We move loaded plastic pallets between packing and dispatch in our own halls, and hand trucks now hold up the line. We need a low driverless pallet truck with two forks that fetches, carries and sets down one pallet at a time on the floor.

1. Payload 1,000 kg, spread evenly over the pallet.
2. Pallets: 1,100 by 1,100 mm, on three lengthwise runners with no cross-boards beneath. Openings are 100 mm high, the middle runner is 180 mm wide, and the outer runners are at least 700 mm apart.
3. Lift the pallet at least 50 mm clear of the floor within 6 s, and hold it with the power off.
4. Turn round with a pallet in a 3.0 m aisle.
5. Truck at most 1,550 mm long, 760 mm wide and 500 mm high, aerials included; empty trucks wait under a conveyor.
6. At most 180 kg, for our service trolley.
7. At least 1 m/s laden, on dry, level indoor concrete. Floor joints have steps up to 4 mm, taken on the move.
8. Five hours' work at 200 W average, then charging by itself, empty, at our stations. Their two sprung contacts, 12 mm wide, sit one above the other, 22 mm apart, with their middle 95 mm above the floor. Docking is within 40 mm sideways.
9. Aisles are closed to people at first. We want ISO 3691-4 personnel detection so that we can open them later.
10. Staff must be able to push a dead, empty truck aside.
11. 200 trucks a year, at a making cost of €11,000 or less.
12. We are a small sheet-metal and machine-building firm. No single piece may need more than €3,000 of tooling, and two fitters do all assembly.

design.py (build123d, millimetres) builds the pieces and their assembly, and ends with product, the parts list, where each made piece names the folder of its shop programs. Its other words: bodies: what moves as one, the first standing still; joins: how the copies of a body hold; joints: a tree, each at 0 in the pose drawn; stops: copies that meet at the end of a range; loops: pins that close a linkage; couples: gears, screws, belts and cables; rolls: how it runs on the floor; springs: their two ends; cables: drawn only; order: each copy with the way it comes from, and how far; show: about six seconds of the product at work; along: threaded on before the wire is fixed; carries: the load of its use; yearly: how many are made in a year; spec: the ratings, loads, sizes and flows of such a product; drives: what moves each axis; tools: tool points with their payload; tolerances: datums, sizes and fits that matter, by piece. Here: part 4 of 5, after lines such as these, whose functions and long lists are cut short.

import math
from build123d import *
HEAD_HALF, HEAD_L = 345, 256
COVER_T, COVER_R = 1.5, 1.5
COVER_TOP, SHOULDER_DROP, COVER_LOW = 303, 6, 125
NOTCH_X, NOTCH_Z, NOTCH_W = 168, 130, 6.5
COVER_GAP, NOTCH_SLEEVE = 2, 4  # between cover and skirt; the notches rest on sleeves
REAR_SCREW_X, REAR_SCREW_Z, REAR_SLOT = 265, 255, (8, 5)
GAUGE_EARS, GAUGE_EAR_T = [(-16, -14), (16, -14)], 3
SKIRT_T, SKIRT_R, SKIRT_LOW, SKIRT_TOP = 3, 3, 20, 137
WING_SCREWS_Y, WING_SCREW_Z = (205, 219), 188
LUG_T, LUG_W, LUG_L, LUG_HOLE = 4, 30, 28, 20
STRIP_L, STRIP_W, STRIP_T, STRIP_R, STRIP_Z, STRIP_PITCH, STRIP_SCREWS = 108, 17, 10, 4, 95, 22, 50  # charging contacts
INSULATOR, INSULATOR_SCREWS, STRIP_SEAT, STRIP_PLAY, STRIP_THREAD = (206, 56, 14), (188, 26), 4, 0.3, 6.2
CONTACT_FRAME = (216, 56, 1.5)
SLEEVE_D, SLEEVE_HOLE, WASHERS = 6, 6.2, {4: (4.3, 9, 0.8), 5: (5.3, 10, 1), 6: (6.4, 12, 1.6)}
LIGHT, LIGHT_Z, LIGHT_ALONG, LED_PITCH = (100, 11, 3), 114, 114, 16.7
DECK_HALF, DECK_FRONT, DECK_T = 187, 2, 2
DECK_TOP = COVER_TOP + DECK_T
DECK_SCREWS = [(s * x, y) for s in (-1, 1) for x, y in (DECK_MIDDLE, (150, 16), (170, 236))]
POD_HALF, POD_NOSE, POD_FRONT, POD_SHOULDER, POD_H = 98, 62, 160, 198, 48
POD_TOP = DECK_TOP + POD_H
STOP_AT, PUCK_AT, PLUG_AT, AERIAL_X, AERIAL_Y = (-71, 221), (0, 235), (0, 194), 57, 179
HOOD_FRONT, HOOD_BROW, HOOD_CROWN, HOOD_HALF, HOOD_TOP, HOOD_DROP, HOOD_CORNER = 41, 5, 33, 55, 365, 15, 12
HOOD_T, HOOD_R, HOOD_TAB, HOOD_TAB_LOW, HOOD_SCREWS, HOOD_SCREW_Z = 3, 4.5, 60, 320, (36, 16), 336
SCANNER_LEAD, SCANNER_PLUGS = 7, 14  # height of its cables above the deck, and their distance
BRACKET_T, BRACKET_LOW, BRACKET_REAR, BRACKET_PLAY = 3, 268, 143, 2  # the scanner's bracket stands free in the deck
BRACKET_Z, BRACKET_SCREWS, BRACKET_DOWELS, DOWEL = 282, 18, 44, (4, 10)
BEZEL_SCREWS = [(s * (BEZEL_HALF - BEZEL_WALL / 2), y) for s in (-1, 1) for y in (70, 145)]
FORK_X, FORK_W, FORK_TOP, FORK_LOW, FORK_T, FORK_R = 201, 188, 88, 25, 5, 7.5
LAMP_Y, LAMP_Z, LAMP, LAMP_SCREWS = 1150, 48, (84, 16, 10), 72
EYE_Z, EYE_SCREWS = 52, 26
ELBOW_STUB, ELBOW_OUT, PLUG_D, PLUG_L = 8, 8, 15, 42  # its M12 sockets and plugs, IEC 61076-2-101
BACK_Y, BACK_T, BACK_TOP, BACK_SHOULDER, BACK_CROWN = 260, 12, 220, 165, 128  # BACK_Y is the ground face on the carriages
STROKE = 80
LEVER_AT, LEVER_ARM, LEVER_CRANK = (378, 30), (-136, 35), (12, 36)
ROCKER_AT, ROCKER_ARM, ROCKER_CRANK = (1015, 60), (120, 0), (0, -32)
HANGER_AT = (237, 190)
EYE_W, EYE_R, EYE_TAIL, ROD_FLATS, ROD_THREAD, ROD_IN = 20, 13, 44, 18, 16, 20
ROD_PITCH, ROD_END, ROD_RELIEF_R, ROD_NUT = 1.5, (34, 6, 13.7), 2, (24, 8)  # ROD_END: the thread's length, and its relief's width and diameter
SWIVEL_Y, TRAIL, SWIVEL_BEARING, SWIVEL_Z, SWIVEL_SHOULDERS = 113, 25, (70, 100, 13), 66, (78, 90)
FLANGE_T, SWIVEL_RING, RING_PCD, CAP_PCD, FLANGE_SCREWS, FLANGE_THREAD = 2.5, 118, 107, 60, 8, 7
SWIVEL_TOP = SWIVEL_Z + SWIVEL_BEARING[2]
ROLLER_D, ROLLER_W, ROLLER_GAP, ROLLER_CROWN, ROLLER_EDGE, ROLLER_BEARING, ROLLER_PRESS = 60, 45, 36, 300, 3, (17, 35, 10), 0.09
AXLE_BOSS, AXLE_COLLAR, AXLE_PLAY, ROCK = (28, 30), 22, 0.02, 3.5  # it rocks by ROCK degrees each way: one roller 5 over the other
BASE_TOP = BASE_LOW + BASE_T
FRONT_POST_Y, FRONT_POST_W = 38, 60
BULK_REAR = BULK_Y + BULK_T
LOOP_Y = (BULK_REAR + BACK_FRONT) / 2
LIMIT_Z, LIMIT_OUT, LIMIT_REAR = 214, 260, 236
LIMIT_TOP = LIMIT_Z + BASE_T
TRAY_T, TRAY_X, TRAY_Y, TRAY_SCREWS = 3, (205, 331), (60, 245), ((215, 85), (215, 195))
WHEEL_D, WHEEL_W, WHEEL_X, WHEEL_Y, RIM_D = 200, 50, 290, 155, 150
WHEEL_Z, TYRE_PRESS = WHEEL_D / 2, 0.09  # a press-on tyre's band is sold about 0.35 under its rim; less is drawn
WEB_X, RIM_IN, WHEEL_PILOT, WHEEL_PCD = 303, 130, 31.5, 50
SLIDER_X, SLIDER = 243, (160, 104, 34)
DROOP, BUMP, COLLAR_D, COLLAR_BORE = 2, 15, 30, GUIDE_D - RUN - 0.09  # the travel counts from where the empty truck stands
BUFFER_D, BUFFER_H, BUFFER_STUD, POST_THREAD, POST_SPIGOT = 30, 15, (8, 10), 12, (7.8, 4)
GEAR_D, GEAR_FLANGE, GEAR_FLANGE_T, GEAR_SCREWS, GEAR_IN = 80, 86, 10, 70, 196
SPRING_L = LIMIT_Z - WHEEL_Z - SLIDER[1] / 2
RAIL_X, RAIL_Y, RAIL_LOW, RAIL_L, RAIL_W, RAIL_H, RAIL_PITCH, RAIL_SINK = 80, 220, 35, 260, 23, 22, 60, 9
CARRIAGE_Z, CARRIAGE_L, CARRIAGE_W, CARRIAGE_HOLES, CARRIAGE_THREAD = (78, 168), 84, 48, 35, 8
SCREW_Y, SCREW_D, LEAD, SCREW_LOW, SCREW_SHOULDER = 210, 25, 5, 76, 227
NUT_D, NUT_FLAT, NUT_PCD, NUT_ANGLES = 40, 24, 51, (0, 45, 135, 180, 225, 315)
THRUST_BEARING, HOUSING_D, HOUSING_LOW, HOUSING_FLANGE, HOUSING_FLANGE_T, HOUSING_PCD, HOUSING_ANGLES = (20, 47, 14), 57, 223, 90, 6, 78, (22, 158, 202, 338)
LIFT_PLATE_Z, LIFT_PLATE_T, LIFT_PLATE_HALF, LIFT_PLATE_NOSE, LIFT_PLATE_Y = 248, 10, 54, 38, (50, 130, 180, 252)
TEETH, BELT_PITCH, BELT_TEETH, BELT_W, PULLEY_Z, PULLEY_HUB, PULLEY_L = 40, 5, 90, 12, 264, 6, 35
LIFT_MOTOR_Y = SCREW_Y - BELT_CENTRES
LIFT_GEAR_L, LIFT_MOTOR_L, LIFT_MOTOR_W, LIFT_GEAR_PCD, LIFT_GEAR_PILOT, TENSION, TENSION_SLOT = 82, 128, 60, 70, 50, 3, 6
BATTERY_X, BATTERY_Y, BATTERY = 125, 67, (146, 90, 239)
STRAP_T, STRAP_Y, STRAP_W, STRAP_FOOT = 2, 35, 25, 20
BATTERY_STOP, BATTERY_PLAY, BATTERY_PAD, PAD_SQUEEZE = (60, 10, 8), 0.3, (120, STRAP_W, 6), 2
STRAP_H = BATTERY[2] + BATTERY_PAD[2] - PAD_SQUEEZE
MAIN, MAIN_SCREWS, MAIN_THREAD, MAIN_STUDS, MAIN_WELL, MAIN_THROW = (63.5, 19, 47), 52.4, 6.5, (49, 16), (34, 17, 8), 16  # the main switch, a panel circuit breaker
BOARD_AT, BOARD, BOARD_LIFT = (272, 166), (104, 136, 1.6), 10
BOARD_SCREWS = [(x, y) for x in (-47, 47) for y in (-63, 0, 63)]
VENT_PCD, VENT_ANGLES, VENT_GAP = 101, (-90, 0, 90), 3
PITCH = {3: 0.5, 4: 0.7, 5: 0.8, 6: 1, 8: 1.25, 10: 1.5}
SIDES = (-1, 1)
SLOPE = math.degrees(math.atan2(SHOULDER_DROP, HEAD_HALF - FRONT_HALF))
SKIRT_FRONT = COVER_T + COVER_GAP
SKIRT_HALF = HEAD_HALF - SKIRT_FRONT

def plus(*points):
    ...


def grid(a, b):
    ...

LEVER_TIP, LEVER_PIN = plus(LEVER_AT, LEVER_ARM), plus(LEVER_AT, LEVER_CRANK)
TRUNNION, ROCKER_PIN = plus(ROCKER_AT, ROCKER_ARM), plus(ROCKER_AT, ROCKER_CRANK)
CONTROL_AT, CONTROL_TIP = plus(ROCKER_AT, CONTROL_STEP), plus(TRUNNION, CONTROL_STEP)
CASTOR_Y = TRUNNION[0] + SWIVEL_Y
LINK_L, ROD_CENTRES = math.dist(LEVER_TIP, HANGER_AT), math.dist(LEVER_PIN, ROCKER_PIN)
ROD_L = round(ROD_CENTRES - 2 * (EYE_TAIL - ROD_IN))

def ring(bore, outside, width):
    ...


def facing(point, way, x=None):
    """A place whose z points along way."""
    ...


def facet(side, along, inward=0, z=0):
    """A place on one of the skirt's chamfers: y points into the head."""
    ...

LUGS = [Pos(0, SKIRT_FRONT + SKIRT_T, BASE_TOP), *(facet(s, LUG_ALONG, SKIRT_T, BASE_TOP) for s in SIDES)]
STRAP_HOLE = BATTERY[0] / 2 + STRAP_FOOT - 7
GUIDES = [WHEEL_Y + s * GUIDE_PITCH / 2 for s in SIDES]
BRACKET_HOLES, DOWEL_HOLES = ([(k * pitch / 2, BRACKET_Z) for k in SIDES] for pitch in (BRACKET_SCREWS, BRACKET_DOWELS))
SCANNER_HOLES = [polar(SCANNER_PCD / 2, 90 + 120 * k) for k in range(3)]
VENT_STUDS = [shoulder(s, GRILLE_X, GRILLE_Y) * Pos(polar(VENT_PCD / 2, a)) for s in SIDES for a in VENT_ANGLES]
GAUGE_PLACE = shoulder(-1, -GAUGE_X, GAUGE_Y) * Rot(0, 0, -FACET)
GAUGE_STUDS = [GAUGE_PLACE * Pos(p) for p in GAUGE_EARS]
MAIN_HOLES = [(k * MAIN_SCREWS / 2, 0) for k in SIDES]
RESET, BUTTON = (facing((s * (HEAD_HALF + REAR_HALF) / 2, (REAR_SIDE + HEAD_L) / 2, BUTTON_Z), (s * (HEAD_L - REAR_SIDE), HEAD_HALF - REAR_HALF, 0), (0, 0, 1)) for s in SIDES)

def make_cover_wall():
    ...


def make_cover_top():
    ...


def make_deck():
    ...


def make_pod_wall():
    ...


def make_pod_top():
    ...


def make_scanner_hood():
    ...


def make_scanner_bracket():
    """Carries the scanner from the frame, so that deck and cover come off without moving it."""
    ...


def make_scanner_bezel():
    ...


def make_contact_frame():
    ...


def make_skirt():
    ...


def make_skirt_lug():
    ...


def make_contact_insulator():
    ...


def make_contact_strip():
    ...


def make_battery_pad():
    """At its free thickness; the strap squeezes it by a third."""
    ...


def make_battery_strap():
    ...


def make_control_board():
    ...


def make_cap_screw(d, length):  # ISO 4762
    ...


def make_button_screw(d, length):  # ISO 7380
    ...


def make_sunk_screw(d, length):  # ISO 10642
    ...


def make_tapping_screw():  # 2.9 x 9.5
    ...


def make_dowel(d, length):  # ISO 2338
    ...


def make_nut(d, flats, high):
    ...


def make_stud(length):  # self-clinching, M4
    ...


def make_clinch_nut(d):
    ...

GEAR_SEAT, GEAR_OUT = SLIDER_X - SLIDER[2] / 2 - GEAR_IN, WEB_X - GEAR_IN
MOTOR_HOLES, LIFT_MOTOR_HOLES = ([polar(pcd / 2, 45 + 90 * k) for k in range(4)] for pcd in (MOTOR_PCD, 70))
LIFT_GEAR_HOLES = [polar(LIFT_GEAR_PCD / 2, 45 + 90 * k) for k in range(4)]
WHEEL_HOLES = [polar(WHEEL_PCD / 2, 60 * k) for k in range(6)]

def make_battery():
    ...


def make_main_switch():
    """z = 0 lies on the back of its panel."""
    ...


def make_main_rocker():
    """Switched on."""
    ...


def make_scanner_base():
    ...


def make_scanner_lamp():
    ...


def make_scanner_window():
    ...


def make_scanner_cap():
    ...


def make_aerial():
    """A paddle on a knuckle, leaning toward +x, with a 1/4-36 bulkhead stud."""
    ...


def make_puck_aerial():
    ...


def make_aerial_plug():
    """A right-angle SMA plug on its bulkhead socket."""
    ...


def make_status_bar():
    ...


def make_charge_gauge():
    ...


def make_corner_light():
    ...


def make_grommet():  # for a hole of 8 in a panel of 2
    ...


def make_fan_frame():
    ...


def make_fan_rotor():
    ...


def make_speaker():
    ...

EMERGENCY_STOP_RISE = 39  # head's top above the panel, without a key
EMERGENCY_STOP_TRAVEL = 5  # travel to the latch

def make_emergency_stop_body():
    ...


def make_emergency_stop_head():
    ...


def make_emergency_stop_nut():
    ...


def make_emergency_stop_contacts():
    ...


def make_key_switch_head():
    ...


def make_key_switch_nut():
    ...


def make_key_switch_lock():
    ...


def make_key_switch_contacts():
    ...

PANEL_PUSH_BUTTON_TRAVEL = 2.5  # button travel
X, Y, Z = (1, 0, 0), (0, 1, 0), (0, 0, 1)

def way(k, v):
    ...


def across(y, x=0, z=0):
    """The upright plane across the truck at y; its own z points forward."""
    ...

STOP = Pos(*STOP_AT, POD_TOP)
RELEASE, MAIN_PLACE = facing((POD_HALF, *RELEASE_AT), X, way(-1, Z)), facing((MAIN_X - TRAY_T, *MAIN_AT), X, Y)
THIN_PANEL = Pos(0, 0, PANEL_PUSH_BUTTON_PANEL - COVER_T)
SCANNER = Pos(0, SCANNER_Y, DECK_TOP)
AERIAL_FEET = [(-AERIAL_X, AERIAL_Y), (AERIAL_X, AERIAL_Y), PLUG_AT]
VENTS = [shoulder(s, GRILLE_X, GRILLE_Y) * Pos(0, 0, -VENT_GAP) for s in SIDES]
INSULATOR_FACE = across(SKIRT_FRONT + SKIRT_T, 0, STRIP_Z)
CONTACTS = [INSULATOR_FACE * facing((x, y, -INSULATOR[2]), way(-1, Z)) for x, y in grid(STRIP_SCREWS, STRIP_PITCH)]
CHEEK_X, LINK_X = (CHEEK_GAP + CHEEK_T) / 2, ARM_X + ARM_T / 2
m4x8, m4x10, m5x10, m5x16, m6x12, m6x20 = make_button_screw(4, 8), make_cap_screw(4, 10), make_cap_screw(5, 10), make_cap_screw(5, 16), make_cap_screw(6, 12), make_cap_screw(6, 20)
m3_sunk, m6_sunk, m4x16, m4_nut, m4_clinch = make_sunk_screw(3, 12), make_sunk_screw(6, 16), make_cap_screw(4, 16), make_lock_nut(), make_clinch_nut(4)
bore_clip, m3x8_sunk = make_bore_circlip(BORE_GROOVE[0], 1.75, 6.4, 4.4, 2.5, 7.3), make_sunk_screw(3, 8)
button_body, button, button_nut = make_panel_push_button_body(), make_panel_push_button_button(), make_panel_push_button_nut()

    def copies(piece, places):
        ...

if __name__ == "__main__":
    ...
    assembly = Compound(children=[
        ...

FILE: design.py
        Pos(*BOARD_AT, LIMIT_TOP + BOARD_LIFT) * make_control_board(),  # Control board-1
        *copies(make_cap_screw(3, 6), [Pos(*plus(BOARD_AT, p), LIMIT_TOP + BOARD_LIFT + BOARD[2]) for p in BOARD_SCREWS]),  # Board screw
        MAIN_PLACE * make_main_switch(),  # Main switch body-1
        MAIN_PLACE * make_main_rocker(),  # Main switch rocker-1
        *copies(make_button_screw(3, 8), [MAIN_PLACE * Pos(x, y, TRAY_T) for x, y in MAIN_HOLES]),  # Main switch screw
        *copies(make_battery(), [Pos(s * BATTERY_X, BATTERY_Y, BASE_TOP) for s in SIDES]),  # Battery
        *copies(make_battery_pad(), [Pos(s * BATTERY_X, STRAP_Y, BASE_TOP + STRAP_H - BATTERY_PAD[2]) for s in SIDES]),  # Battery pad
        *copies(make_battery_strap(), [Pos(s * BATTERY_X, STRAP_Y, BASE_TOP) for s in SIDES]),  # Battery strap
        *copies(make_cap_screw(5, 8), [Pos(s * BATTERY_X + k * STRAP_HOLE, STRAP_Y, BASE_TOP + STRAP_T) for s in SIDES for k in SIDES]),  # Strap screw

        make_skirt(),  # Skirt-1
        *copies(make_skirt_lug(), LUGS),  # Skirt lug
        *copies(m6x12, [p * Pos(0, LUG_HOLE, LUG_T) for p in LUGS]),  # Lug screw
        *copies(m4x8, [facing((s * SKIRT_HALF, y, WING_SCREW_Z), way(s, X)) for s in SIDES for y in WING_SCREWS_Y]),  # Wing screw
        INSULATOR_FACE * make_contact_insulator(),  # Contact insulator-1
        *copies(make_contact_strip(), [INSULATOR_FACE * Pos(0, k * STRIP_PITCH / 2, -STRIP_SEAT) for k in SIDES]),  # Contact strip
        *copies(ring(WASHERS[4][0], SLEEVE_D, INSULATOR[2] - STRIP_SEAT), [p * Pos(0, 0, STRIP_SEAT - INSULATOR[2]) for p in CONTACTS]),  # Contact sleeve
        *copies(ring(*WASHERS[4]), CONTACTS),  # Contact washer
        *copies(m4x16, [p * Pos(0, 0, WASHERS[4][2]) for p in CONTACTS]),  # Contact screw
        *copies(make_button_screw(5, 16), [INSULATOR_FACE * Pos(x, y, SKIRT_T + CONTACT_FRAME[2]) for x, y in grid(*INSULATOR_SCREWS)]),  # Insulator screw
        INSULATOR_FACE * Pos(0, 0, SKIRT_T) * make_contact_frame(),  # Contact frame-1
        *copies(make_corner_light(), [facet(s, LIGHT_ALONG, 0, LIGHT_Z) * Rot(90, 0, 0) for s in SIDES]),  # Corner light

        make_cover_wall(),  # Cover wall-1
        make_cover_top(),  # Cover top-1
        *copies(ring(WASHERS[4][0], SLEEVE_D, NOTCH_SLEEVE), [across(SKIRT_FRONT, s * NOTCH_X, NOTCH_Z) for s in SIDES]),  # Cover sleeve
        *copies(make_button_screw(4, 10), [across(SKIRT_FRONT - NOTCH_SLEEVE, s * NOTCH_X, NOTCH_Z) for s in SIDES] + [facing((s * REAR_SCREW_X, HEAD_L, REAR_SCREW_Z), Y) for s in SIDES]),  # Cover screw
        GAUGE_PLACE * make_charge_gauge(),  # Charge gauge-1
        *copies(make_stud(10), [p * facing((0, 0, COVER_T), way(-1, Z)) for p in GAUGE_STUDS]),  # Gauge stud
        *copies(m4_nut, [p * facing((0, 0, -GAUGE_EAR_T), way(-1, Z)) for p in GAUGE_STUDS]),  # Gauge nut
        *copies(make_stud(25), [p * facing((0, 0, COVER_T), way(-1, Z)) for p in VENT_STUDS]),  # Vent stud
        *copies(ring(4.3, 8, VENT_GAP), [p * Pos(0, 0, -VENT_GAP) for p in VENT_STUDS]),  # Vent spacer
        *copies(m4_nut, [p * facing((0, 0, -VENT_GAP - 15), way(-1, Z)) for p in VENT_STUDS]),  # Vent nut
        VENTS[0] * make_speaker(),  # Speaker-1
        VENTS[1] * make_fan_frame(),  # Fan frame-1
        VENTS[1] * make_fan_rotor(),  # Fan rotor-1
        RESET * button_body,  # Reset button body-1
        RESET * button,  # Reset button-1
        RESET * THIN_PANEL * button_nut,  # Reset button nut-1
        BUTTON * button_body,  # Power button body-1
        BUTTON * button,  # Power button-1
        BUTTON * THIN_PANEL * button_nut,  # Power button nut-1

        Pos(0, 0, COVER_TOP) * make_deck(),  # Deck-1
        Pos(0, 0, DECK_TOP) * make_pod_wall(),  # Pod wall-1
        Pos(0, 0, DECK_TOP) * make_pod_top(),  # Pod top-1
        *copies(make_sunk_screw(3, 6), [Pos(x, y, DECK_TOP) for x, y in DECK_SCREWS]),  # Deck screw
        *copies(make_clinch_nut(3), [facing((x, y, COVER_TOP - COVER_T), way(-1, Z)) for x, y in DECK_SCREWS]),  # Deck nut
        Pos(0, 0, HOOD_TOP) * make_scanner_hood(),  # Scanner hood-1
        *copies(make_grommet(), [facing((s * SCANNER_PLUGS / 2, POD_FRONT, DECK_TOP + SCANNER_LEAD), Y) for s in SIDES]),  # Grommet
        *copies(m4_clinch, [facing((x, POD_FRONT + DECK_T, HOOD_SCREW_Z + z), Y) for x, z in grid(*HOOD_SCREWS)]),  # Hood nut
        *copies(m4x8, [across(POD_FRONT - HOOD_T, x, HOOD_SCREW_Z + z) for x, z in grid(*HOOD_SCREWS)]),  # Hood screw
        Pos(0, 0, DECK_TOP) * make_scanner_bezel(),  # Scanner bezel-1
        *copies(make_tapping_screw(), [facing((x, y, COVER_TOP), way(-1, Z)) for x, y in BEZEL_SCREWS]),  # Bezel screw
        SCANNER * make_scanner_base(),  # Laser scanner base-1
        SCANNER * make_scanner_window(),  # Laser scanner window-1
        SCANNER * make_scanner_cap(),  # Laser scanner cap-1
        SCANNER * make_scanner_lamp(),  # Laser scanner lamp-1
        make_scanner_bracket(),  # Scanner bracket-1
        *copies(m5x10, [across(FRONT_POST_Y - BRACKET_T, x, z) for x, z in BRACKET_HOLES]),  # Bracket screw
        *copies(make_dowel(*DOWEL), [facing((x, FRONT_POST_Y - BRACKET_T, z), Y) for x, z in DOWEL_HOLES]),  # Bracket dowel
        *copies(m3x8_sunk, [SCANNER * facing((x, y, -BRACKET_T), way(-1, Z)) for x, y in SCANNER_HOLES]),  # Scanner screw
        *copies(make_aerial(), [Pos(s * AERIAL_X, AERIAL_Y, POD_TOP) * Rot(0, 0, 90 - 90 * s) for s in SIDES]),  # Antenna
        Pos(*PLUG_AT, POD_TOP) * make_aerial_plug(),  # Antenna plug-1
        *copies(make_nut(6.35, 8, 2), [Pos(x, y, POD_TOP - DECK_T - 2) for x, y in AERIAL_FEET]),  # Antenna nut
        Pos(*PUCK_AT, POD_TOP) * make_puck_aerial(),  # Round antenna-1
        Pos(*PUCK_AT, POD_TOP - DECK_T - 2.5) * make_nut(12, 15, 2.5),  # Round antenna nut-1
        Pos(0, POD_FRONT + 7, POD_TOP) * make_status_bar(),  # Status light-1
        STOP * make_emergency_stop_body(),  # Emergency stop body-1
        STOP * make_emergency_stop_head(),  # Emergency stop head-1
        STOP * make_emergency_stop_nut(),  # Emergency stop nut-1
        STOP * make_emergency_stop_contacts(),  # Emergency stop contacts-1
        RELEASE * make_key_switch_head(),  # Brake release head-1
        RELEASE * make_key_switch_lock(),  # Brake release lock-1
        RELEASE * make_key_switch_nut(),  # Brake release nut-1
        RELEASE * make_key_switch_contacts(),  # Brake release contacts-1
    ])


# The product

def made(name, material, finish, **more):
    return {name: {"folder": name.lower().replace(" ", "_"), "material": material, "finish": finish, **more}}


def bought(name, sold_as, material=None, finish=None, grams=None, **more):
    return {name: {"bought": sold_as, **{k: v for k, v in (("material", material), ("finish", finish), ("grams", grams)) if v}, **more}}


def tapped(d, places, z0, z1, pitch=None, male=False):
    return [{"male": male, "d": d, "pitch": pitch or PITCH[d], "from": [x, y, z0], "to": [x, y, z1]} for x, y in places]


def of(name, count, side=0):
    """The copies of a piece; with side, its count copies on the left (0) or the right (1)."""
    return [f"{name}-{side * count + k + 1}" for k in range(count)]


def put(copies, source=None, travel=40, **more):
    return {"put": [copies] if isinstance(copies, str) else list(copies), **({"from": source, "travel": travel} if source else {}), **more}


def outward(pair, travel):
    """Two copies that come from the left and from the right."""
    return [put(copy, way(s, X), travel) for s, copy in zip(SIDES, pair)]


def group(name, *steps):
    return {"group": name, "steps": list(steps)}


def normal(place, k=1):
    return tuple(Plane(place).z_dir * k)


def joined(how, first, others):
    return [[first, other, how] for other in others]


def hinge(name, on, at, axis=X, **more):
    return {"name": name, "type": "hinge", "on": on, "moves": name, "at": at, "axis": axis, **more}


S235, S355, DC01, C45, SHAFTING, SHEET_AL = "mild steel S235", "structural steel S355", "steel DC01", "steel C45", "hardened shaft steel", "aluminium 5052-H32"
BLACK, WHITE, ZINC, DARK = "#1d1d20 paint", "white paint", "zinc steel", "blackened steel"
CENTRE, FRONT, DOWN = [(0, 0)], way(-1, Y), way(-1, Z)
DRIVE_MOTOR = "brushless servo motor 80 mm flange, 48 V 750 W, 2.39 N m, 3000 rpm, with encoder and 3.2 N m brake"
LIFT_MOTOR = "brushless servo motor 60 mm flange, 48 V 400 W, 1.27 N m, 3000 rpm, with encoder and 1.5 N m brake"
WHEEL_GEAR = "planetary wheel gearbox 25:1, 80 mm, 176 N m peak, flange output on taper roller bearings for 6 kN, with lip seal"
LIFT_GEAR = "planetary gearbox 15:1, 60 mm, 44 N m, shaft 14 x 45"
RAIL = "profile rail and carriage 25, standard, 260 long, 26.5 kN"
BALL_SCREW = "ball screw and nut 25 x 5, thread 150 long, 16.9 kN"
THRUST, SWIVEL = "angular contact ball bearing 7204 B 2RS, 20 x 47 x 14", "crossed roller bearing 70 x 100 x 13, split outer ring, 27.7 kN, sealed"
SCANNER_UNIT, FAN = "safety laser scanner 270 degrees, PL d, switched protective fields to 3 m on two OSSD outputs, warning field, 25 m navigation data, 24 V 5 W", "axial fan 80 x 80 x 15, 24 V 2 W"
STOP_UNIT, PHOTO_EYE = "emergency stop button 22 mm, 40 mm head, twist release, 3 NC", "diffuse photoelectric sensor 24 V, 300 mm"
TIP_EYE = "time-of-flight area sensor 24 V, flat 60 degree fan, fields of 600 and 50 mm switched by an input, two self-testing outputs"
KEY_UNIT, MAIN_UNIT = "panel key switch 22 mm, 2 positions, spring return, 1 NO + 1 NC", "rocker switch and circuit breaker, 1-pole, 80 V DC 63 A, panel mount, M6 studs"
BUSH_STRIP = "mild steel strip with sintered bronze and PTFE lining"
CLIP = dict(material="spring steel", finish=DARK, flexible=True)
PUSH_BUTTONS = {"Power button": (BUTTON, "latching, changeover"), "Reset button": (RESET, "momentary")}
FINISH = {"Wing screw": DARK, "Cover screw": DARK, "Hood screw": DARK, "Insulator screw": DARK, "Deck screw": DARK, "Vent stud": WHITE, "Gauge stud": WHITE, "Block screw": ZINC}
LOCKED = ("Unit screw", "Contact screw", "Tray screw", "Computer screw", "Strap screw", "Lug screw", "Wing screw", "Cover screw", "Hood screw", "Insulator screw", "Scanner screw", "Board screw", "Block screw",
          "Deck screw", "Wheel screw", "Pulley set screw", "Lift gearbox screw", "Heel screw", "Bracket screw", "Converter screw", "Contactor screw", "Diode screw", "DIN rail screw",
          "Swivel ring screw", "Swivel cap screw", "Loop guide screw", "Housing screw")
SCREWS = {
    "ISO4762 M3x6": ["Board screw"], "ISO4762 M3x25": ["Switch screw", "Pallet sensor screw"], "ISO4762 M4x10": ["Unit screw", "Converter screw", "Contactor screw"],
    "ISO4762 M4x16": ["Lift motor screw", "Contact screw", "Diode screw"], "ISO4762 M5x8": ["Strap screw"], "ISO4762 M5x10": ["Tray screw", "Bracket screw"], "ISO4762 M5x16": ["Drive motor screw"],
    "ISO4017 M5x20": ["Lift gearbox screw"],  # a spanner reaches these under the pulley, to set the belt's tension
    "ISO4017 M6x16": ["Housing screw"], "ISO7089 M6": ["Housing washer"], "ISO7089 M5": ["Lift gearbox washer"], "ISO7089 M4": ["Contact washer"],
    "ISO4762 M6x12": ["Lug screw"], "ISO4762 M6x18": ["Carriage screw"], "ISO4762 M6x20": ["Rail screw", "Ball nut screw", "Wheel screw"], "ISO2338 12x24": ["Lift dowel"], "ISO7380 M3x8": ["Main switch screw"],
    "ISO4762 M6x35": ["Wheel gearbox screw"], "ISO4762 M10x25": ["Nut housing screw"], "ISO7380 M4x8": ["Computer screw", "Wing screw", "DIN rail screw", "Hood screw", "Loop guide screw"],
    "ISO7380 M4x10": ["Cover screw"], "ISO10642 M3x8": ["Scanner screw", "Swivel ring screw", "Swivel cap screw"], "ISO10642 M3x6": ["Deck screw"], "ISO10642 M10x20": ["Heel screw"], "ISO2338 4x10": ["Bracket dowel"],
    "ISO7380 M5x16": ["Insulator screw"], "ISO10642 M3x12": ["Fork light screw", "Tip sensor screw"], "ISO10642 M6x16": ["Block screw"], "ISO4026 M4x10": ["Pulley set screw"],
    "TAPPING 2.9x9.5": ["Bezel screw"], "ISO10511 M4": ["Vent nut", "Gauge nut"], "STUD M4x25": ["Vent stud"], "STUD M4x10": ["Gauge stud"],
    "CLINCH M3": ["Deck nut"], "CLINCH M4": ["Hood nut", "Wing clinch nut", "Cover nut", "Computer nut", "Contactor nut"], "STANDOFF M3x10": ["Board standoff"]}

pieces = {name: entry for piece in [
    *(made(name, DC01, WHITE) for name in ("Cover wall", "Cover top")),
    *(made(name, DC01, BLACK) for name in ("Deck", "Pod wall", "Pod top", "Contact frame")),
    *(made(name, S235, BLACK) for name in ("Skirt", "Skirt lug", "Base plate", "Side frame", "Limit plate", "Buffer post", "Lift plate", "Link lug", "Battery stop", "Front post", "Scanner bracket", "Lift shield")),
    *(made(name, S355, BLACK) for name in ("Bulkhead", "Back plate", "Heel plate", "Fork", "Fork nose", "Stop bar", "Scanner hood")),
    *(made(name, S355, ZINC) for name in ("Lever block", "Rocker block", "Pivot hub", "Lever cheek", "Crank cheek", "Rocker arm", "Control link", "Lift link", "Swivel ring", "Swivel cap")),
    *(made(name, C45, DARK) for name in ("Wheel hub", "Bearing housing", "Nut housing", "Castor yoke", "Roller axle")),
    made("Castor carrier", "alloy steel 42CrMo4", DARK),  # its casting grade, G42CrMo4 +QT2 to EN 10293: the arm has little height between rollers and fork
    *(made(name, SHAFTING, "ground steel") for name in ("Guide shaft", "Pivot shaft", "Link pin", "Leg pin", "Stub pin")),
    *(made(name, S355, ZINC, threads=[{"male": False, "d": ROD_THREAD, "pitch": ROD_PITCH, "left": left, "from": [EYE_TAIL, 0, 0], "to": [EYE_TAIL - ROD_IN - 5, 0, 0]}])
      for name, left in (("Rod eye", False), ("Left hand eye", True))),
    made("Pull rod", C45, ZINC, threads=[{**t, "left": s > 0} for s in SIDES for t in tapped(ROD_THREAD, CENTRE, s * ROD_L / 2, s * (ROD_L / 2 - ROD_END[0]), ROD_PITCH, True)]),
    made("Battery strap", S235, ZINC), made("Loop guide", DC01, ZINC), made("Board tray", SHEET_AL, "aluminium"), made("Computer tray", SHEET_AL, "aluminium"),
    made("Wheel carrier", "aluminium 6061-T6", "aluminium"), made("Wheel spring", "spring steel", DARK), made("Droop collar", "acetal (POM)", "white plastic"),
    made("Contact insulator", "acetal (POM)", "black plastic"), made("Contact strip", "brass C360", "brass"), made("Scanner bezel", "PA12", "black plastic"),
    made("Top buffer", "rubber", "black rubber"), made("Battery pad", "foam", "black rubber"), made("Control board", "FR4", "green plastic"),
    *(bought(name, size + ", thread lock" * (name in LOCKED), finish=FINISH.get(name)) for size, names in SCREWS.items() for name in names),
    *(bought(name, "wrapped composite bush 20 x 23 x 25", BUSH_STRIP, "tin-plated steel", 19) for name in ("Guide bush", "Hub bush")),
    bought("Eye bush", "wrapped composite bush 16 x 18 x 20", BUSH_STRIP, "tin-plated steel", 8),
    bought("Leg bush", "flanged composite bush 16 x 18 x 12, flange 24", BUSH_STRIP, "tin-plated steel", 6),
    bought("Shaft circlip", "shaft circlip DIN 471 20 x 1.2, groove 19 x 1.3", **CLIP),
    *(bought(name, "shaft circlip DIN 471 16 x 1, groove 15.2 x 1.1", **CLIP) for name in ("Pin circlip", "Leg circlip", "Stub circlip")),
    bought("Axle circlip", "shaft circlip DIN 471 17 x 1, groove 16.2 x 1.1", **CLIP), bought("Housing circlip", "bore circlip DIN 472 47 x 1.75, groove 49.5 x 1.85", **CLIP),
    bought("Rod lock nut", "thin hexagon nut M16 x 1.5, 24 across flats", "steel", ZINC, threads=tapped(ROD_THREAD, CENTRE, 0, ROD_NUT[1], ROD_PITCH)),
    bought("Left hand lock nut", "thin hexagon nut M16 x 1.5 left-hand, 24 across flats", "steel", ZINC, threads=[{**t, "left": True} for t in tapped(ROD_THREAD, CENTRE, 0, ROD_NUT[1], ROD_PITCH)]),
    bought("Cover sleeve", "spacer sleeve 4.3 x 6 x 4", "steel", DARK),
    bought("Grease nipple", "grease nipple M6, DIN 71412 B, 45 degrees", ZINC, ZINC, 6.1, threads=tapped(6, CENTRE, -5.5, 0, male=True)),
    bought("Contact sleeve", "spacer sleeve 4.3 x 6 x 10", "brass", "brass"),  # carries the charging current and the screw's clamp past the plastic
    bought("Vent spacer", "spacer sleeve 4.3 x 8 x 3", "PA6", "white plastic"),
    bought("Roller bearing inner", "BEARING 6003"), bought("Roller bearing outer", "BEARING 6003"),
    bought("Thrust bearing inner", THRUST, "bearing steel", "bright steel", 35), bought("Thrust bearing outer", THRUST, "bearing steel", "bright steel", 75),
    bought("Swivel bearing inner", SWIVEL, "bearing steel", "ground steel", 150), bought("Swivel bearing outer", SWIVEL, "bearing steel", "ground steel", 200),
    bought("Bearing lock nut", "self-locking bearing nut M20 x 1", "steel", DARK, 28, threads=tapped(20, CENTRE, 0, 8, 1)),
    bought("Pulley key", "parallel key DIN 6885 A 5 x 5 x 18", "steel C45", "bright steel"),
    bought("Pulley", "timing pulley HTD 5M, 40 teeth, 25 mm belt, bore 14, keyway", "aluminium 6061", "aluminium", 250,
           threads=[{"male": False, "d": 4, "pitch": PITCH[4], "from": [0, -7, PULLEY_HUB / 2], "to": [0, -18, PULLEY_HUB / 2]}]),
    bought("Lift belt", "timing belt HTD 5M, 5 mm pitch, 12 wide, endless, 450 long, 90 teeth, one of a matched pair", "rubber", "black rubber", 19, flexible=True),
    bought("Ball screw", BALL_SCREW, "bearing steel", "bright steel", 700, threads=tapped(SCREW_D, CENTRE, SCREW_LOW - SCREW_SHOULDER, 0, LEAD, True) + tapped(20, CENTRE, 26, PULLEY_Z - SCREW_SHOULDER, 1, True)),
    bought("Ball nut", BALL_SCREW, "bearing steel", "grey steel", 368, threads=tapped(SCREW_D, CENTRE, -10, 41, LEAD) + [{"male": False, "d": 6, "pitch": PITCH[6], "from": [0, NUT_FLAT, -5], "to": [0, NUT_FLAT - 7.5, -5]}]),
    bought("Lift rail", RAIL, "bearing steel", "ground steel", 835),
    bought("Rail carriage", RAIL, "bearing steel", "ground steel", 510, threads=tapped(6, grid(CARRIAGE_HOLES, CARRIAGE_HOLES), BACK_Y - RAIL_Y, BACK_Y - RAIL_Y - CARRIAGE_THREAD)),
    bought("Bottom buffer", "self-adhesive polyurethane buffer 10 x 2", "polyurethane", "black rubber"),
    bought("Bump stop", "polyurethane stop buffer 30 x 15, 92 Shore A, stud M8 x 10", "polyurethane", "orange plastic", 28, threads=tapped(BUFFER_STUD[0], CENTRE, 0, -BUFFER_STUD[1], male=True)),
    bought("Drive motor", DRIVE_MOTOR, "aluminium", "black paint", 3180), bought("Drive motor rotor", DRIVE_MOTOR, "steel", "bright steel", 320),
    bought("Lift motor", LIFT_MOTOR, "aluminium", "black paint", 1600), bought("Lift motor rotor", LIFT_MOTOR, "steel", "bright steel", 140),
    bought("Wheel gearbox", WHEEL_GEAR, "steel", "grey steel", 2400, threads=tapped(5, MOTOR_HOLES, 0, 11) + tapped(6, grid(GEAR_SCREWS, GEAR_SCREWS), GEAR_SEAT, GEAR_SEAT - GEAR_FLANGE_T)),
    bought("Wheel gearbox input", WHEEL_GEAR, "steel", "bright steel", 150), bought("Wheel gearbox output", WHEEL_GEAR, "steel", "bright steel", 1100, threads=tapped(6, WHEEL_HOLES, GEAR_OUT, GEAR_OUT - 12)),
    bought("Lift gearbox", LIFT_GEAR, "steel", "grey steel", 900, threads=tapped(4, LIFT_MOTOR_HOLES, 0, 10) + tapped(5, LIFT_GEAR_HOLES, LIFT_GEAR_L, LIFT_GEAR_L - 10)),
    bought("Lift gearbox input", LIFT_GEAR, "steel", "bright steel", 90), bought("Lift gearbox output", LIFT_GEAR, "steel", "bright steel", 160),
    bought("Drive tyre", "press-on polyurethane tyre 200 x 50 on a steel band of 150, 800 kg", "polyurethane", "#303030 plastic", 1500),
    bought("Load roller", "crowned cast polyamide load roller 60 x 45, seats for 6003, 450 kg", "PA6", "#e4dcc4 plastic", 102),
    bought("Battery", "LiFePO4 battery 25.6 V 25 Ah, 640 Wh, with protection board and thermistor, isolated CAN, and a 63 A breaker", "steel case", "#2a4a80 paint", 5800),
    bought("Servo driver", "servo driver 20 to 70 V, 20 A, 60 A peak, CANopen, quick-stop input, safe torque off, encoder output, brake output with a forced-release input", "aluminium", "dark grey paint", 350),
    bought("Converter", "DC converter 36 to 75 V in, 24 V out, 75 W, with enable input, 128 x 60 x 28", "aluminium", "aluminium", 300),
    bought("Main contactor", "sealed DC contactor 72 V 100 A, coil 24 V with suppressor", "PBT", "black plastic", 200),
    bought("Precharge relay", "precharge relay module 80 V with a 47 ohm resistor, coil 24 V, for DIN rail, 17.5 x 90 x 60", "PA6", "grey plastic", 70),
    bought("Main switch body", MAIN_UNIT, "PBT", "black plastic", 105, threads=tapped(3, MAIN_HOLES, 0, -MAIN_THREAD)), bought("Main switch rocker", MAIN_UNIT, "PBT", "red plastic", 4),
    bought("Fuse block", "fuse block 80 V with negative bar: 50 A for the drives, 20 A for charging, 5 A for control, 3 A for power button and brake release", "PBT", "red plastic", 220),
    bought("Drive fuse block", "fuse block 80 V with negative bar: 25 A for each wheel, 15 A for the lift", "PBT", "red plastic", 190),
    bought("Charge diode", "Schottky diode module 150 V 100 A, SOT-227, insulated base", "PBT", "black plastic", 30),
    bought("Safety controller", "safety controller 24 V 4 W, PL e, with speed monitor for two encoders and Ethernet, for DIN rail, 45 x 99 x 115", "PA6", "yellow plastic", 300),
    bought("DIN rail", "DIN rail TH 35 x 7.5, 70 long", "steel", ZINC), bought("End clip", "end clip for DIN rail TH 35", "PA6", "grey plastic", 8),
    bought("Computer", "fanless industrial computer 24 V 15 W, with Wi-Fi, 4G, CAN, inertial sensor and audio amplifier", "aluminium", "grey paint", 750),
    bought("Lift end switch", "inductive proximity switch 18 x 18 x 30, 24 V, 5 mm", "PBT", "orange plastic", 25),
    *(bought(name, sold_as, "PBT", "black plastic", 20, threads=tapped(3, [(k * EYE_SCREWS / 2, 0) for k in SIDES], 0, -16)) for name, sold_as in (("Tip sensor", TIP_EYE), ("Pallet sensor", PHOTO_EYE))),
    bought("Fork light", "LED marker light, blue, 24 V 1 W", "PC", "#1030ff plastic", 20, threads=tapped(3, [(k * LAMP_SCREWS / 2, 0) for k in SIDES], 0, -8.5)),
    bought("Fork junction box", "potted sensor junction box, three M8 ports and a plug-in trunk, self-adhesive", "PBT", "grey plastic", 40),
    bought("Loop socket", "angled panel connector M12 A, 8 pins, rotatable, M12 x 1.5 stub, with leads", "nickel brass", "nickel", 28,
           threads=tapped(12, CENTRE, 0, -ELBOW_STUB, 1.5, True) + [{"male": True, "d": 12, "pitch": 1, "from": [ELBOW_OUT, 0, LOOP_Y - BULK_REAR], "to": [2 * ELBOW_OUT, 0, LOOP_Y - BULK_REAR]}]),
    bought("Loop plug", "moulded connector M12 A, 8 pins, one end of a high-flex flat cable 12 x 2.5, 210 long, for 5 million bends at R25", "TPU", "black plastic", 16, threads=tapped(12, CENTRE, 0, ELBOW_OUT, 1)),
    bought("Cable clip", "self-adhesive cable clip 19 x 19", "PA6", "black plastic"), bought("Grommet", "rubber grommet for an 8 mm hole, 2 mm panel", "rubber", "black rubber"),
    bought("Corner light", "self-adhesive LED strip, blue, 24 V 1.4 W, 100 long", "PC", "#1030ff plastic", 5),
    bought("Status light", "self-adhesive LED light bar, 24 V 2 W, smoked", "PC", "#34383a plastic", 18),
    bought("Charge gauge", "LED level indicator, five green LEDs, 24 V, set by pulse width", "PC", "#40e040 plastic", 9),
    bought("Speaker", "loudspeaker 80 x 80 x 22, 8 ohm 5 W", "ABS", "black plastic", 110),
    bought("Fan frame", FAN, "PBT", "black plastic", 35), bought("Fan rotor", FAN, "PBT", "dark grey plastic", 22),
    bought("Laser scanner base", SCANNER_UNIT, "aluminium", "black paint", 130, threads=tapped(3, SCANNER_HOLES, 0, 7)), bought("Laser scanner lamp", SCANNER_UNIT, "PC", "#40e040 plastic", 0.1),
    bought("Laser scanner window", SCANNER_UNIT, "PC", "#b01018 plastic", 130), bought("Laser scanner cap", SCANNER_UNIT, "PC", "black plastic", 25),
    bought("Antenna", "hinged Wi-Fi paddle antenna with SMA bulkhead socket", "ABS", "black plastic", 16, threads=tapped(6.35, CENTRE, 0, -10, 0.7, True)),
    bought("Antenna plug", "right-angle SMA plug on a bulkhead socket", "brass", "gold", 12, threads=tapped(6.35, CENTRE, 0, -10, 0.7, True)),
    bought("Antenna nut", "SMA panel nut 1/4-36", "brass", "gold", threads=tapped(6.35, CENTRE, 0, 2, 0.7)),
    bought("Round antenna", "4G puck antenna 40 mm, stud M12 x 1", "ABS", "black plastic", 35, threads=tapped(12, CENTRE, 0, -12, 1, True)),
    bought("Round antenna nut", "hex lock nut M12x1, 15 across flats, 2.5 high", "brass", "nickel", threads=tapped(12, CENTRE, 0, 2.5, 1)),
    bought("Emergency stop body", STOP_UNIT, "PA6", "yellow plastic", 14, threads=tapped(22, CENTRE, -0.5, -13, 1.5, True)), bought("Emergency stop head", STOP_UNIT, "PA6", "red plastic", 14),
    bought("Emergency stop nut", STOP_UNIT, "PA6", "grey plastic", 4, threads=tapped(22, CENTRE, -8, -2, 1.5)), bought("Emergency stop contacts", STOP_UNIT, "PA6", "grey plastic", 38),
    bought("Brake release head", KEY_UNIT, "PA6", "black plastic", 12, threads=tapped(22, CENTRE, -2, -16, 1.5, True)), bought("Brake release lock", KEY_UNIT, "zinc alloy", "chrome", 24),
    bought("Brake release nut", KEY_UNIT, "PA6", "grey plastic", 2.5, threads=tapped(22, CENTRE, -2, -7, 1.5)), bought("Brake release contacts", KEY_UNIT, "PA6", "grey plastic", 31),
    *(bought(name + part, f"panel push button 19 mm, {action}, flush, 5 A", *look, **more) for name, (_, action) in PUSH_BUTTONS.items() for part, look, more in (
        (" body", ("stainless steel 304", "stainless steel", 21.6), {"threads": tapped(19, CENTRE, 0, -16, 1, True)}), ("", ("stainless steel 304", "stainless steel", 3.6), {}),
        (" nut", ("nickel brass", "nickel", 4.2), {"threads": tapped(19, CENTRE, -2, -5, 1)}))),
] for name, entry in piece.items()}

bodies = {
    "head": ["Base plate-1"],
    "forks": ["Back plate-1", *of("Loop socket", 2, 1), *of("Loop plug", 2, 1), "Lift dowel-1", "Ball nut-1", "Grease nipple-1", "Nut housing-1", "Lift shield-1", *(copy for name, count in (
        ("Fork", 2), ("Fork nose", 2), ("Stop bar", 4), ("Rail carriage", 4), ("Carriage screw", 16), ("Nut housing screw", 4), ("Ball nut screw", 6), ("Fork light", 4), ("Fork junction box", 2),
        ("Cable clip", 4), ("Fork light screw", 8), ("Tip sensor", 2), ("Tip sensor screw", 4), ("Lever block", 4), ("Rocker block", 4), ("Block screw", 20), ("Pivot shaft", 4), ("Shaft circlip", 8),
        ("Stub pin", 4), ("Stub circlip", 8), ("Heel plate", 2), ("Heel screw", 8)) for copy in of(name, count))],
    "lift screw": ["Ball screw-1", "Bearing lock nut-1", "Pulley-1", "Pulley key-1", "Pulley set screw-1", *of("Thrust bearing inner", 2)],
    "lift pulley": ["Lift gearbox output-1", "Pulley-2", "Pulley key-2", "Pulley set screw-2"],
    "lift rotor": ["Lift motor rotor-1", "Lift gearbox input-1"],
    "stop button": ["Emergency stop head-1"], "brake release": ["Brake release lock-1"], "main switch": ["Main switch rocker-1"], **{name.lower(): [f"{name}-1"] for name in PUSH_BUTTONS}}
joints = [
    {"name": "lift", "type": "slide", "on": "head", "moves": "forks", "at": (RAIL_X, BACK_Y, CARRIAGE_Z[0]), "axis": Z, "range": [0, STROKE]},
    hinge("lift screw", "head", (0, SCREW_Y, SCREW_SHOULDER + THRUST_BEARING[2]), Z), hinge("lift pulley", "head", (0, LIFT_MOTOR_Y, LIFT_PLATE_Z), Z),
    hinge("lift rotor", "head", (0, LIFT_MOTOR_Y, LIFT_PLATE_Z - LIFT_GEAR_L), Z),
    {"name": "stop button", "type": "slide", "on": "head", "moves": "stop button", "at": (*STOP_AT, POD_TOP + EMERGENCY_STOP_RISE), "axis": DOWN, "range": [0, EMERGENCY_STOP_TRAVEL]},
    hinge("brake release", "head", tuple(RELEASE.position), range=[-45, 0]), hinge("main switch", "head", tuple(MAIN_PLACE.position), Z, range=[0, MAIN_THROW]),
    *({"name": name.lower(), "type": "slide", "on": "head", "moves": name.lower(), "at": tuple(place.position), "axis": normal(place, -1), "range": [0, PANEL_PUSH_BUTTON_TRAVEL]} for name, (place, _) in PUSH_BUTTONS.items())]
couples = [
    {"follows": "lift screw", "drive": "lift", "ratio": -360 / LEAD, "between": ["Ball screw-1", "Ball nut-1"], "unit": True},
    *({"follows": "lift pulley", "drive": "lift screw", "between": ["Pulley-2", "Pulley-1"], "belt": belt} for belt in of("Lift belt", 2)),  # either belt alone holds the load
    {"follows": "lift rotor", "drive": "lift pulley", "ratio": 15, "between": ["Lift gearbox input-1", "Lift gearbox output-1"], "unit": True}]
# The lift's motor and gearing would give 20 kN; its driver's current limit keeps it to what belt and ball screw bear.
drives = [{"joint": "lift", "by": ["Lift motor-1", "Lift motor rotor-1"], "rated": 12000, "peak": 14000, "speed": 16.5, "brake": True}]
stops = [{"joint": "lift", "at": 0, "between": ["Nut housing-1", "Bottom buffer-1"]}, {"joint": "lift", "at": STROKE, "between": ["Nut housing-1", "Top buffer-1"]}]
# Frames, levers and rockers are MAG welded; the limit plates from below, so that trays and DIN rail lie flat.
# The cover, the pod and the forks' noses are welded all round, bend reliefs too, and ground flush; no bead is drawn
# Lights, clips, junction boxes and the bottom buffers stick by their own foam tape; the top buffer and the batteries' pads are glued on, and the stub pins set in retaining compound.
joins = [
    *joined("weld", "Base plate-1", ["Bulkhead-1", "Front post-1", *of("Side frame", 2), *of("Battery stop", 4)]), *joined("weld", "Bulkhead-1", ["Lift plate-1", *of("Side frame", 2), *of("Limit plate", 2), *of("Link lug", 4)]),
    ["Lift plate-1", "Front post-1", "weld"], *joined("weld", "Skirt-1", of("Skirt lug", 3)), ["Cover top-1", "Cover wall-1", "weld"],
    *joined("weld", "Pod wall-1", ["Pod top-1", "Deck-1"]), ["Deck-1", "Pod top-1", "weld"], ["Back plate-1", "Lift shield-1", "weld"],
    *joined("press", "Cover top-1", of("Vent stud", 6) + of("Gauge stud", 2) + of("Deck nut", 6)), *joined("press", "Pod wall-1", of("Hood nut", 4)), *joined("press", "Skirt-1", of("Cover nut", 2)),
    *joined("press", "Computer tray-1", [*of("Computer nut", 4), *of("Wing clinch nut", 2), "Cover nut-3"]), *joined("press", "Board tray-1", [*of("Board standoff", 6), *of("Contactor nut", 2), *of("Wing clinch nut", 2, 1), "Cover nut-4"]),
    *joined("press", "Front post-1", of("Bracket dowel", 2)), ["Nut housing-1", "Lift dowel-1", "press"],
    *joined("glue", "Skirt-1", of("Corner light", 2)), *joined("glue", "Bulkhead-1", of("Bottom buffer", 2)), ["Bearing housing-1", "Top buffer-1", "glue"],
    ["Pod top-1", "Status light-1", "glue"], ["DIN rail-1", "End clip-1", "clamp"]]
loops, springs, wheels, drive_steps, fork_steps, leg_steps, hanger_steps, vent_steps = [], [], [], [], [], [], [], []
SHOULDERS = [(s * math.sin(math.radians(SLOPE)), 0, math.cos(math.radians(SLOPE))) for s in SIDES]

for k, (s, side) in enumerate(zip(SIDES, ("left", "right"))):
    x, out, inward = s * FORK_X, way(s, X), way(-s, X)

    def own(name, count=1):
        return of(name, count, k)

    def one(name):
        return own(name)[0]

    pins, pin_clips, eye_bushes, leg_bushes = own("Link pin", 5), own("Pin circlip", 10), own("Eye bush", 5), own("Leg bush", 6)
    hubs, hub_bushes, shafts, shaft_clips, eyes = own("Pivot hub", 2), own("Hub bush", 4), own("Pivot shaft", 2), own("Shaft circlip", 4), [one("Rod eye"), one("Left hand eye")]
    arms, controls, rollers, lock_nuts = own("Rocker arm", 2), own("Control link", 2), own("Load roller", 2), [one("Rod lock nut"), one("Left hand lock nut")]
    leg_pins, leg_clips, stubs = own("Leg pin", 2), own("Leg circlip", 4), own("Stub pin", 2)
    outers, inners, guide_bushes, wall_screws = own("Roller bearing outer", 4), own("Roller bearing inner", 4), own("Guide bush", 4), own("Fork light screw", 4)
    suspension, wheel, rotor, lever, hanger, rod, rocker, carrier, castor, beam = (f"{side} {n}" for n in ("suspension", "wheel", "rotor", "lever", "link", "rod", "rocker", "castor carrier", "castor", "axle"))

    bodies.update({
        suspension: [one("Wheel carrier"), one("Drive motor"), one("Wheel gearbox"), *guide_bushes, *own("Drive motor screw", 4), *own("Wheel gearbox screw", 4)],
        wheel: [one("Wheel gearbox output"), one("Wheel hub"), one("Drive tyre"), *own("Wheel screw", 6)],
        rotor: [one("Drive motor rotor"), one("Wheel gearbox input")],
        lever: [hubs[0], *hub_bushes[:2], *own("Lever cheek", 2), *pins[1:3], *pin_clips[2:6]],
        hanger: [one("Lift link"), *eye_bushes[:2]],
        rod: [one("Pull rod"), *eyes, *lock_nuts, *eye_bushes[2:4]],
        rocker: [hubs[1], *hub_bushes[2:], *own("Crank cheek", 2), *arms, *leg_bushes[::3], pins[3], *pin_clips[6:8]],
        carrier: [one("Castor carrier"), one("Swivel bearing outer"), one("Swivel ring"), *own("Swivel ring screw", FLANGE_SCREWS), *leg_pins, *leg_clips],
        castor: [one("Castor yoke"), one("Swivel bearing inner"), one("Swivel cap"), *own("Swivel cap screw", FLANGE_SCREWS), pins[4], *pin_clips[8:]],
        beam: [one("Roller axle"), eye_bushes[4], *inners, *own("Axle circlip", 2)]})
    joints += [
        {"name": suspension, "type": "slide", "on": "head", "moves": suspension, "at": (s * SLIDER_X, GUIDES[0], WHEEL_Z), "axis": Z, "range": [-DROOP, BUMP], "holds_by": "load"},
        hinge(wheel, suspension, (s * (WEB_X - 25), WHEEL_Y, WHEEL_Z)), hinge(rotor, suspension, (s * (GEAR_IN - 40), WHEEL_Y, WHEEL_Z)),
        hinge(lever, "forks", (x, *LEVER_AT)), hinge(hanger, lever, (x, *LEVER_TIP)), hinge(rod, lever, (x, *LEVER_PIN)), hinge(rocker, "forks", (x, *ROCKER_AT)),
        hinge(carrier, rocker, (x + LINK_X, *TRUNNION)), hinge(castor, carrier, (x, CASTOR_Y, (SWIVEL_Z + SWIVEL_TOP) / 2), Z),
        hinge(beam, castor, (x, CASTOR_Y + TRAIL, ROLLER_D / 2), Y, range=[-ROCK, ROCK], holds_by="load")]
    loops += [{"between": [hanger, "head"], "at": (x, *HANGER_AT), "axis": X}, {"between": [rod, rocker], "at": (x, *ROCKER_PIN), "axis": X}]
    couples += [{"follows": rotor, "drive": wheel, "ratio": 25, "between": [one("Wheel gearbox input"), one("Wheel gearbox output")], "unit": True}]
    drives += [{"joint": wheel, "by": [one("Drive motor"), one("Drive motor rotor")], "rated": 56, "peak": 160, "speed": 720, "brake": True}]
    stops += [{"joint": suspension, "at": -DROOP, "between": [one("Wheel carrier"), own("Droop collar", 2)[0]]}, {"joint": suspension, "at": BUMP, "between": [one("Wheel carrier"), one("Bump stop")]}]
    stops += [{"joint": beam, "at": t * ROCK, "between": [one("Roller axle"), one("Castor yoke")]} for t in SIDES]
    springs += [{"copy": copy, "from": ["head", (s * SLIDER_X, y, LIMIT_Z)], "to": [suspension, (s * SLIDER_X, y, LIMIT_Z - SPRING_L)]} for copy, y in zip(own("Wheel spring", 2), GUIDES)]
    wheels += [[wheel, one("Drive tyre")]]
    joins += [
        *joined("weld", one("Limit plate"), [one("Side frame"), one("Buffer post")]), [one("Battery strap"), one("Battery pad"), "glue"],
        *joined("weld", one("Fork"), [one("Heel plate"), one("Fork nose"), *own("Stop bar", 2)]), *joined("glue", one("Fork"), [one("Fork junction box"), *own("Cable clip", 2)]),
        *joined("weld", hubs[0], own("Lever cheek", 2)), *joined("weld", hubs[1], own("Crank cheek", 2) + arms),
        *joined("press", hubs[0], hub_bushes[:2]), *joined("press", hubs[1], hub_bushes[2:]), *joined("press", one("Lift link"), eye_bushes[:2]), *([e, b, "press"] for e, b in zip(eyes, eye_bushes[2:4])),
        *joined("press", one("Wheel carrier"), guide_bushes), *([a, b, "press"] for a, b in zip(own("Guide shaft", 2), own("Droop collar", 2))),
        [one("Wheel hub"), one("Drive tyre"), "press"], [one("Roller axle"), eye_bushes[4], "press"]]

    for j, (t, place) in enumerate(zip(SIDES, ("outer", "inner")[::-s])):
        control, roller, bearings = f"{side} {place} control link", f"{side} {place} roller", slice(2 * j, 2 * j + 2)
        bodies.update({control: [controls[j], *leg_bushes[3 * j + 1:3 * j + 3]], roller: [rollers[j], *outers[bearings]]})
        joints += [hinge(control, "forks", (x + t * LINK_X, *CONTROL_AT)), hinge(roller, beam, (x + t * (ROLLER_GAP + ROLLER_BEARING[2]) / 2, CASTOR_Y + TRAIL, ROLLER_D / 2))]
        loops += [{"between": [control, carrier], "at": (x + t * LINK_X, *CONTROL_TIP), "axis": X}]
        wheels += [[roller, rollers[j]]]
        joins += [[arms[j], leg_bushes[3 * j], "press"], *joined("press", controls[j], leg_bushes[3 * j + 1:3 * j + 3]), *joined("press", rollers[j], outers[bearings]), [own("Rocker block", 2)[j], stubs[j], "glue"]]
        leg_steps += [
            group(roller, put(rollers[j]), put([outers[2 * j], inners[2 * j]], way(-t, X)), put([outers[2 * j + 1], inners[2 * j + 1]], way(t, X))),
            group(control, put(controls[j]), put(leg_bushes[3 * j + 1:3 * j + 3], way(-t, X)), put(own("Rocker block", 2)[j], way(t, X)), put(stubs[j], way(t, X)), *outward(own("Stub circlip", 4)[bearings], 10))]
    pair = [f"@{side} {place}" for place in ("outer", "inner")[::-s]]

    def pinned(n, source=X):
        return [put(pins[n], source, 50), *outward(pin_clips[2 * n:2 * n + 2], 4)]

    leg_steps += [
        group(beam, put(one("Roller axle")), put(eye_bushes[4], Y), *outward([f"{p} roller" for p in pair], 55), *outward(own("Axle circlip", 2), 10)),
        group(carrier, put(one("Castor carrier")), put([one("Swivel bearing outer"), one("Swivel bearing inner")], DOWN, 70), put(one("Swivel ring"), DOWN, 60), put(own("Swivel ring screw", FLANGE_SCREWS), DOWN),
              put(one("Castor yoke"), DOWN, 80), put(one("Swivel cap"), Z), put(own("Swivel cap screw", FLANGE_SCREWS), Z),
              put(f"@{beam}", DOWN, 60), put(pins[4], Y, 50), *(put(copy, way(t, Y), 4) for t, copy in zip(SIDES, pin_clips[8:]))),
        group(lever, put(hubs[0]), put(own("Lever cheek", 2), Z), *outward(hub_bushes[:2], 30)),
        group(rocker, put(hubs[1]), *outward(own("Crank cheek", 2), 50), *outward(arms, 20), *outward(hub_bushes[2:], 30), *outward(leg_bushes[::3][::-1], 15)),
        group(hanger, put(one("Lift link")), put(eye_bushes[:2], X)),
        group(rod, put(one("Pull rod")), *(put(copy, (0, t * (ROCKER_PIN[0] - LEVER_PIN[0]) / ROD_CENTRES, t * (ROCKER_PIN[1] - LEVER_PIN[1]) / ROD_CENTRES))
                                           for couple in (lock_nuts, eyes) for t, copy in zip(SIDES, couple)), put(eye_bushes[2:4], X)),
        group(f"{side} linkage", put(f"@{rod}"), put(f"@{lever}", DOWN, 80), *pinned(2), put(f"@{hanger}", FRONT), *pinned(1), put(f"@{rocker}", Z, 80), *pinned(3), put(f"@{carrier}", Y, 80),
              *outward(own("Lever block", 2), 30), *outward([f"{p} control link" for p in pair], 60), put(shafts, X, 160), *outward(shaft_clips[:2], 10), *outward(shaft_clips[2:], 10),
              put(leg_pins, X, 130), *outward(leg_clips[:2], 10), *outward(leg_clips[2:], 10)),
        group(f"{side} fork", put(one("Heel plate")), put(one("Fork"), Y), put(one("Fork nose"), DOWN, 70), put(own("Stop bar", 2), DOWN, 70))]
    fork_steps += [
        put(f"@{side} fork", Y), put(own("Heel screw", 4)[1::2], Y, 25), put(own("Heel screw", 4)[::2], path=[(0, 25, 0), (0, 0, -60)]),
        *(put(copy, way(-t, X), 20) for t, copy in zip(SIDES, own("Fork light", 2))), put([one("Fork junction box"), *own("Cable clip", 2)], DOWN, 70), put(wall_screws[:2], way(-1, X), 15), put(wall_screws[2:], X, 15),
        put(one("Tip sensor"), FRONT, 20), put(own("Tip sensor screw", 2), Y, 15), put(f"@{side} linkage", DOWN, 200), put(own("Block screw", 10), Z)]
    hanger_steps += pinned(0, inward)
    vent_steps += [put(own("Vent stud", 3), SHOULDERS[k]), *(put(copies, way(-1, SHOULDERS[k])) for copies in (own("Vent spacer", 3), ["Fan frame-1", "Fan rotor-1"] if k else "Speaker-1", own("Vent nut", 3)))]
    drive_steps += [
        group(wheel, put(one("Wheel hub")), put(one("Drive tyre"), out, 60)),
        group(suspension, put(one("Wheel carrier")), put(guide_bushes[::2], DOWN), put(guide_bushes[1::2], Z), put([one(f"Wheel gearbox{n}") for n in ("", " input", " output")], inward, 100),
              put(own("Wheel gearbox screw", 4), out), put([one("Drive motor"), one("Drive motor rotor")], inward, 50), put(own("Drive motor screw", 4), inward, 20), put(f"@{wheel}", out, 60), put(own("Wheel screw", 6), out)),
        put(one("Bump stop"), DOWN, 15), put(own("Droop collar", 2), out), put(f"@{suspension}", out, 240),
        *(put(copy, way(t, Y), 45) for t, copy in zip(SIDES, own("Wheel spring", 2))), put(own("Guide shaft", 2), Z, 200)]

order = [
    put("Base plate-1"), put(of("Battery stop", 4), Z), put("Bulkhead-1", Z), put(of("Side frame", 2), Z, 300), put(of("Limit plate", 2), Z, 120), put(of("Buffer post", 2), DOWN), put("Lift plate-1", Z, 80), put("Front post-1", FRONT), put(of("Link lug", 4), Y),
    put(of("Lift rail", 2), Y), put(of("Rail screw", 10), Y), put(of("Bottom buffer", 2), Z), put(of("Rail carriage", 4)[::2], Z, 270), put(of("Rail carriage", 4)[1::2], Z, 180),
    put(of("Lift end switch", 2), Y), put(of("Switch screw", 4), Y), put("Pallet sensor-1", Y), put(of("Pallet sensor screw", 2), FRONT, 25),
    put(of("Loop socket", 2), Y), put(of("Loop guide", 2), Y), put(of("Loop guide screw", 4), Y),
    group("ball screw", put(["Ball screw-1", "Ball nut-1"]), put("Grease nipple-1", Y)),
    group("lift screw", put("Bearing housing-1"), put("Top buffer-1", DOWN), *(put([f"Thrust bearing outer-{n}", f"Thrust bearing inner-{n}"], Z) for n in (1, 2)), put("Housing circlip-1", Z),
          put("Nut housing-1", DOWN), put("@ball screw", DOWN, 230), put(of("Ball nut screw", 6), DOWN), put("Bearing lock nut-1", Z, 50)),
    put("@lift screw", Y, 100),
    group("lift motor", put([f"Lift gearbox{n}-1" for n in ("", " input", " output")]), put(["Lift motor-1", "Lift motor rotor-1"], DOWN), put(of("Lift motor screw", 4), DOWN, 20)),
    put("@lift motor", DOWN, 290), put(of("Lift gearbox washer", 4), Z), put(of("Lift gearbox screw", 4), Z),
    group("belt drive", put(of("Pulley", 2)), put(of("Lift belt", 2), in_place="wound")),  # the endless belts are looped over the loose pulleys, and all slide on together
    *drive_steps, *leg_steps,
    group("fork frame", put("Back plate-1"), put("Lift shield-1", Z), put(of("Loop socket", 2, 1), FRONT), *fork_steps),
    put("@fork frame", Y, 80), put(of("Carriage screw", 16), Y, 20), put("Lift dowel-1", Y), put(of("Nut housing screw", 4), Y),
    put(of("Housing washer", 4), Z), put(of("Housing screw", 4), Z),  # tightened with the forks wound to the top by hand, where the nut has centred the housing
    put(of("Pulley key", 2), X, 10), put("@belt drive", Z), put(of("Pulley set screw", 2), FRONT, 15),
    *hanger_steps, put(of("Loop guide", 2, 1), Z, 180), put(of("Loop guide screw", 4, 1), Y), put(of("Loop plug", 4), Z, 20),
    put("DIN rail-1", way(-1, X)), put(of("DIN rail screw", 2), way(-1, X), 15), put("Safety controller-1", FRONT, 80), put("Precharge relay-1", FRONT), put("End clip-1", FRONT),
    put([*of("Servo driver", 3), "Fuse block-1", "Drive fuse block-1"], FRONT), put(of("Unit screw", 10), FRONT, 15),
    group("board tray", put("Board tray-1"), put(of("Board standoff", 6) + of("Contactor nut", 2), DOWN), put(of("Wing clinch nut", 2, 1), way(-1, X), 10), put("Cover nut-4", FRONT, 5),
          put("Control board-1", Z), put(of("Board screw", 6), Z)),
    group("computer tray", put("Computer tray-1"), put(of("Computer nut", 4), DOWN), put(of("Wing clinch nut", 2), X, 10), put("Cover nut-3", FRONT, 5)),
    put("@board tray", Z, 100), put("@computer tray", Z, 100), put(of("Tray screw", 4), Z), put("Computer-1", Z, 100), put(of("Computer screw", 4), Z),
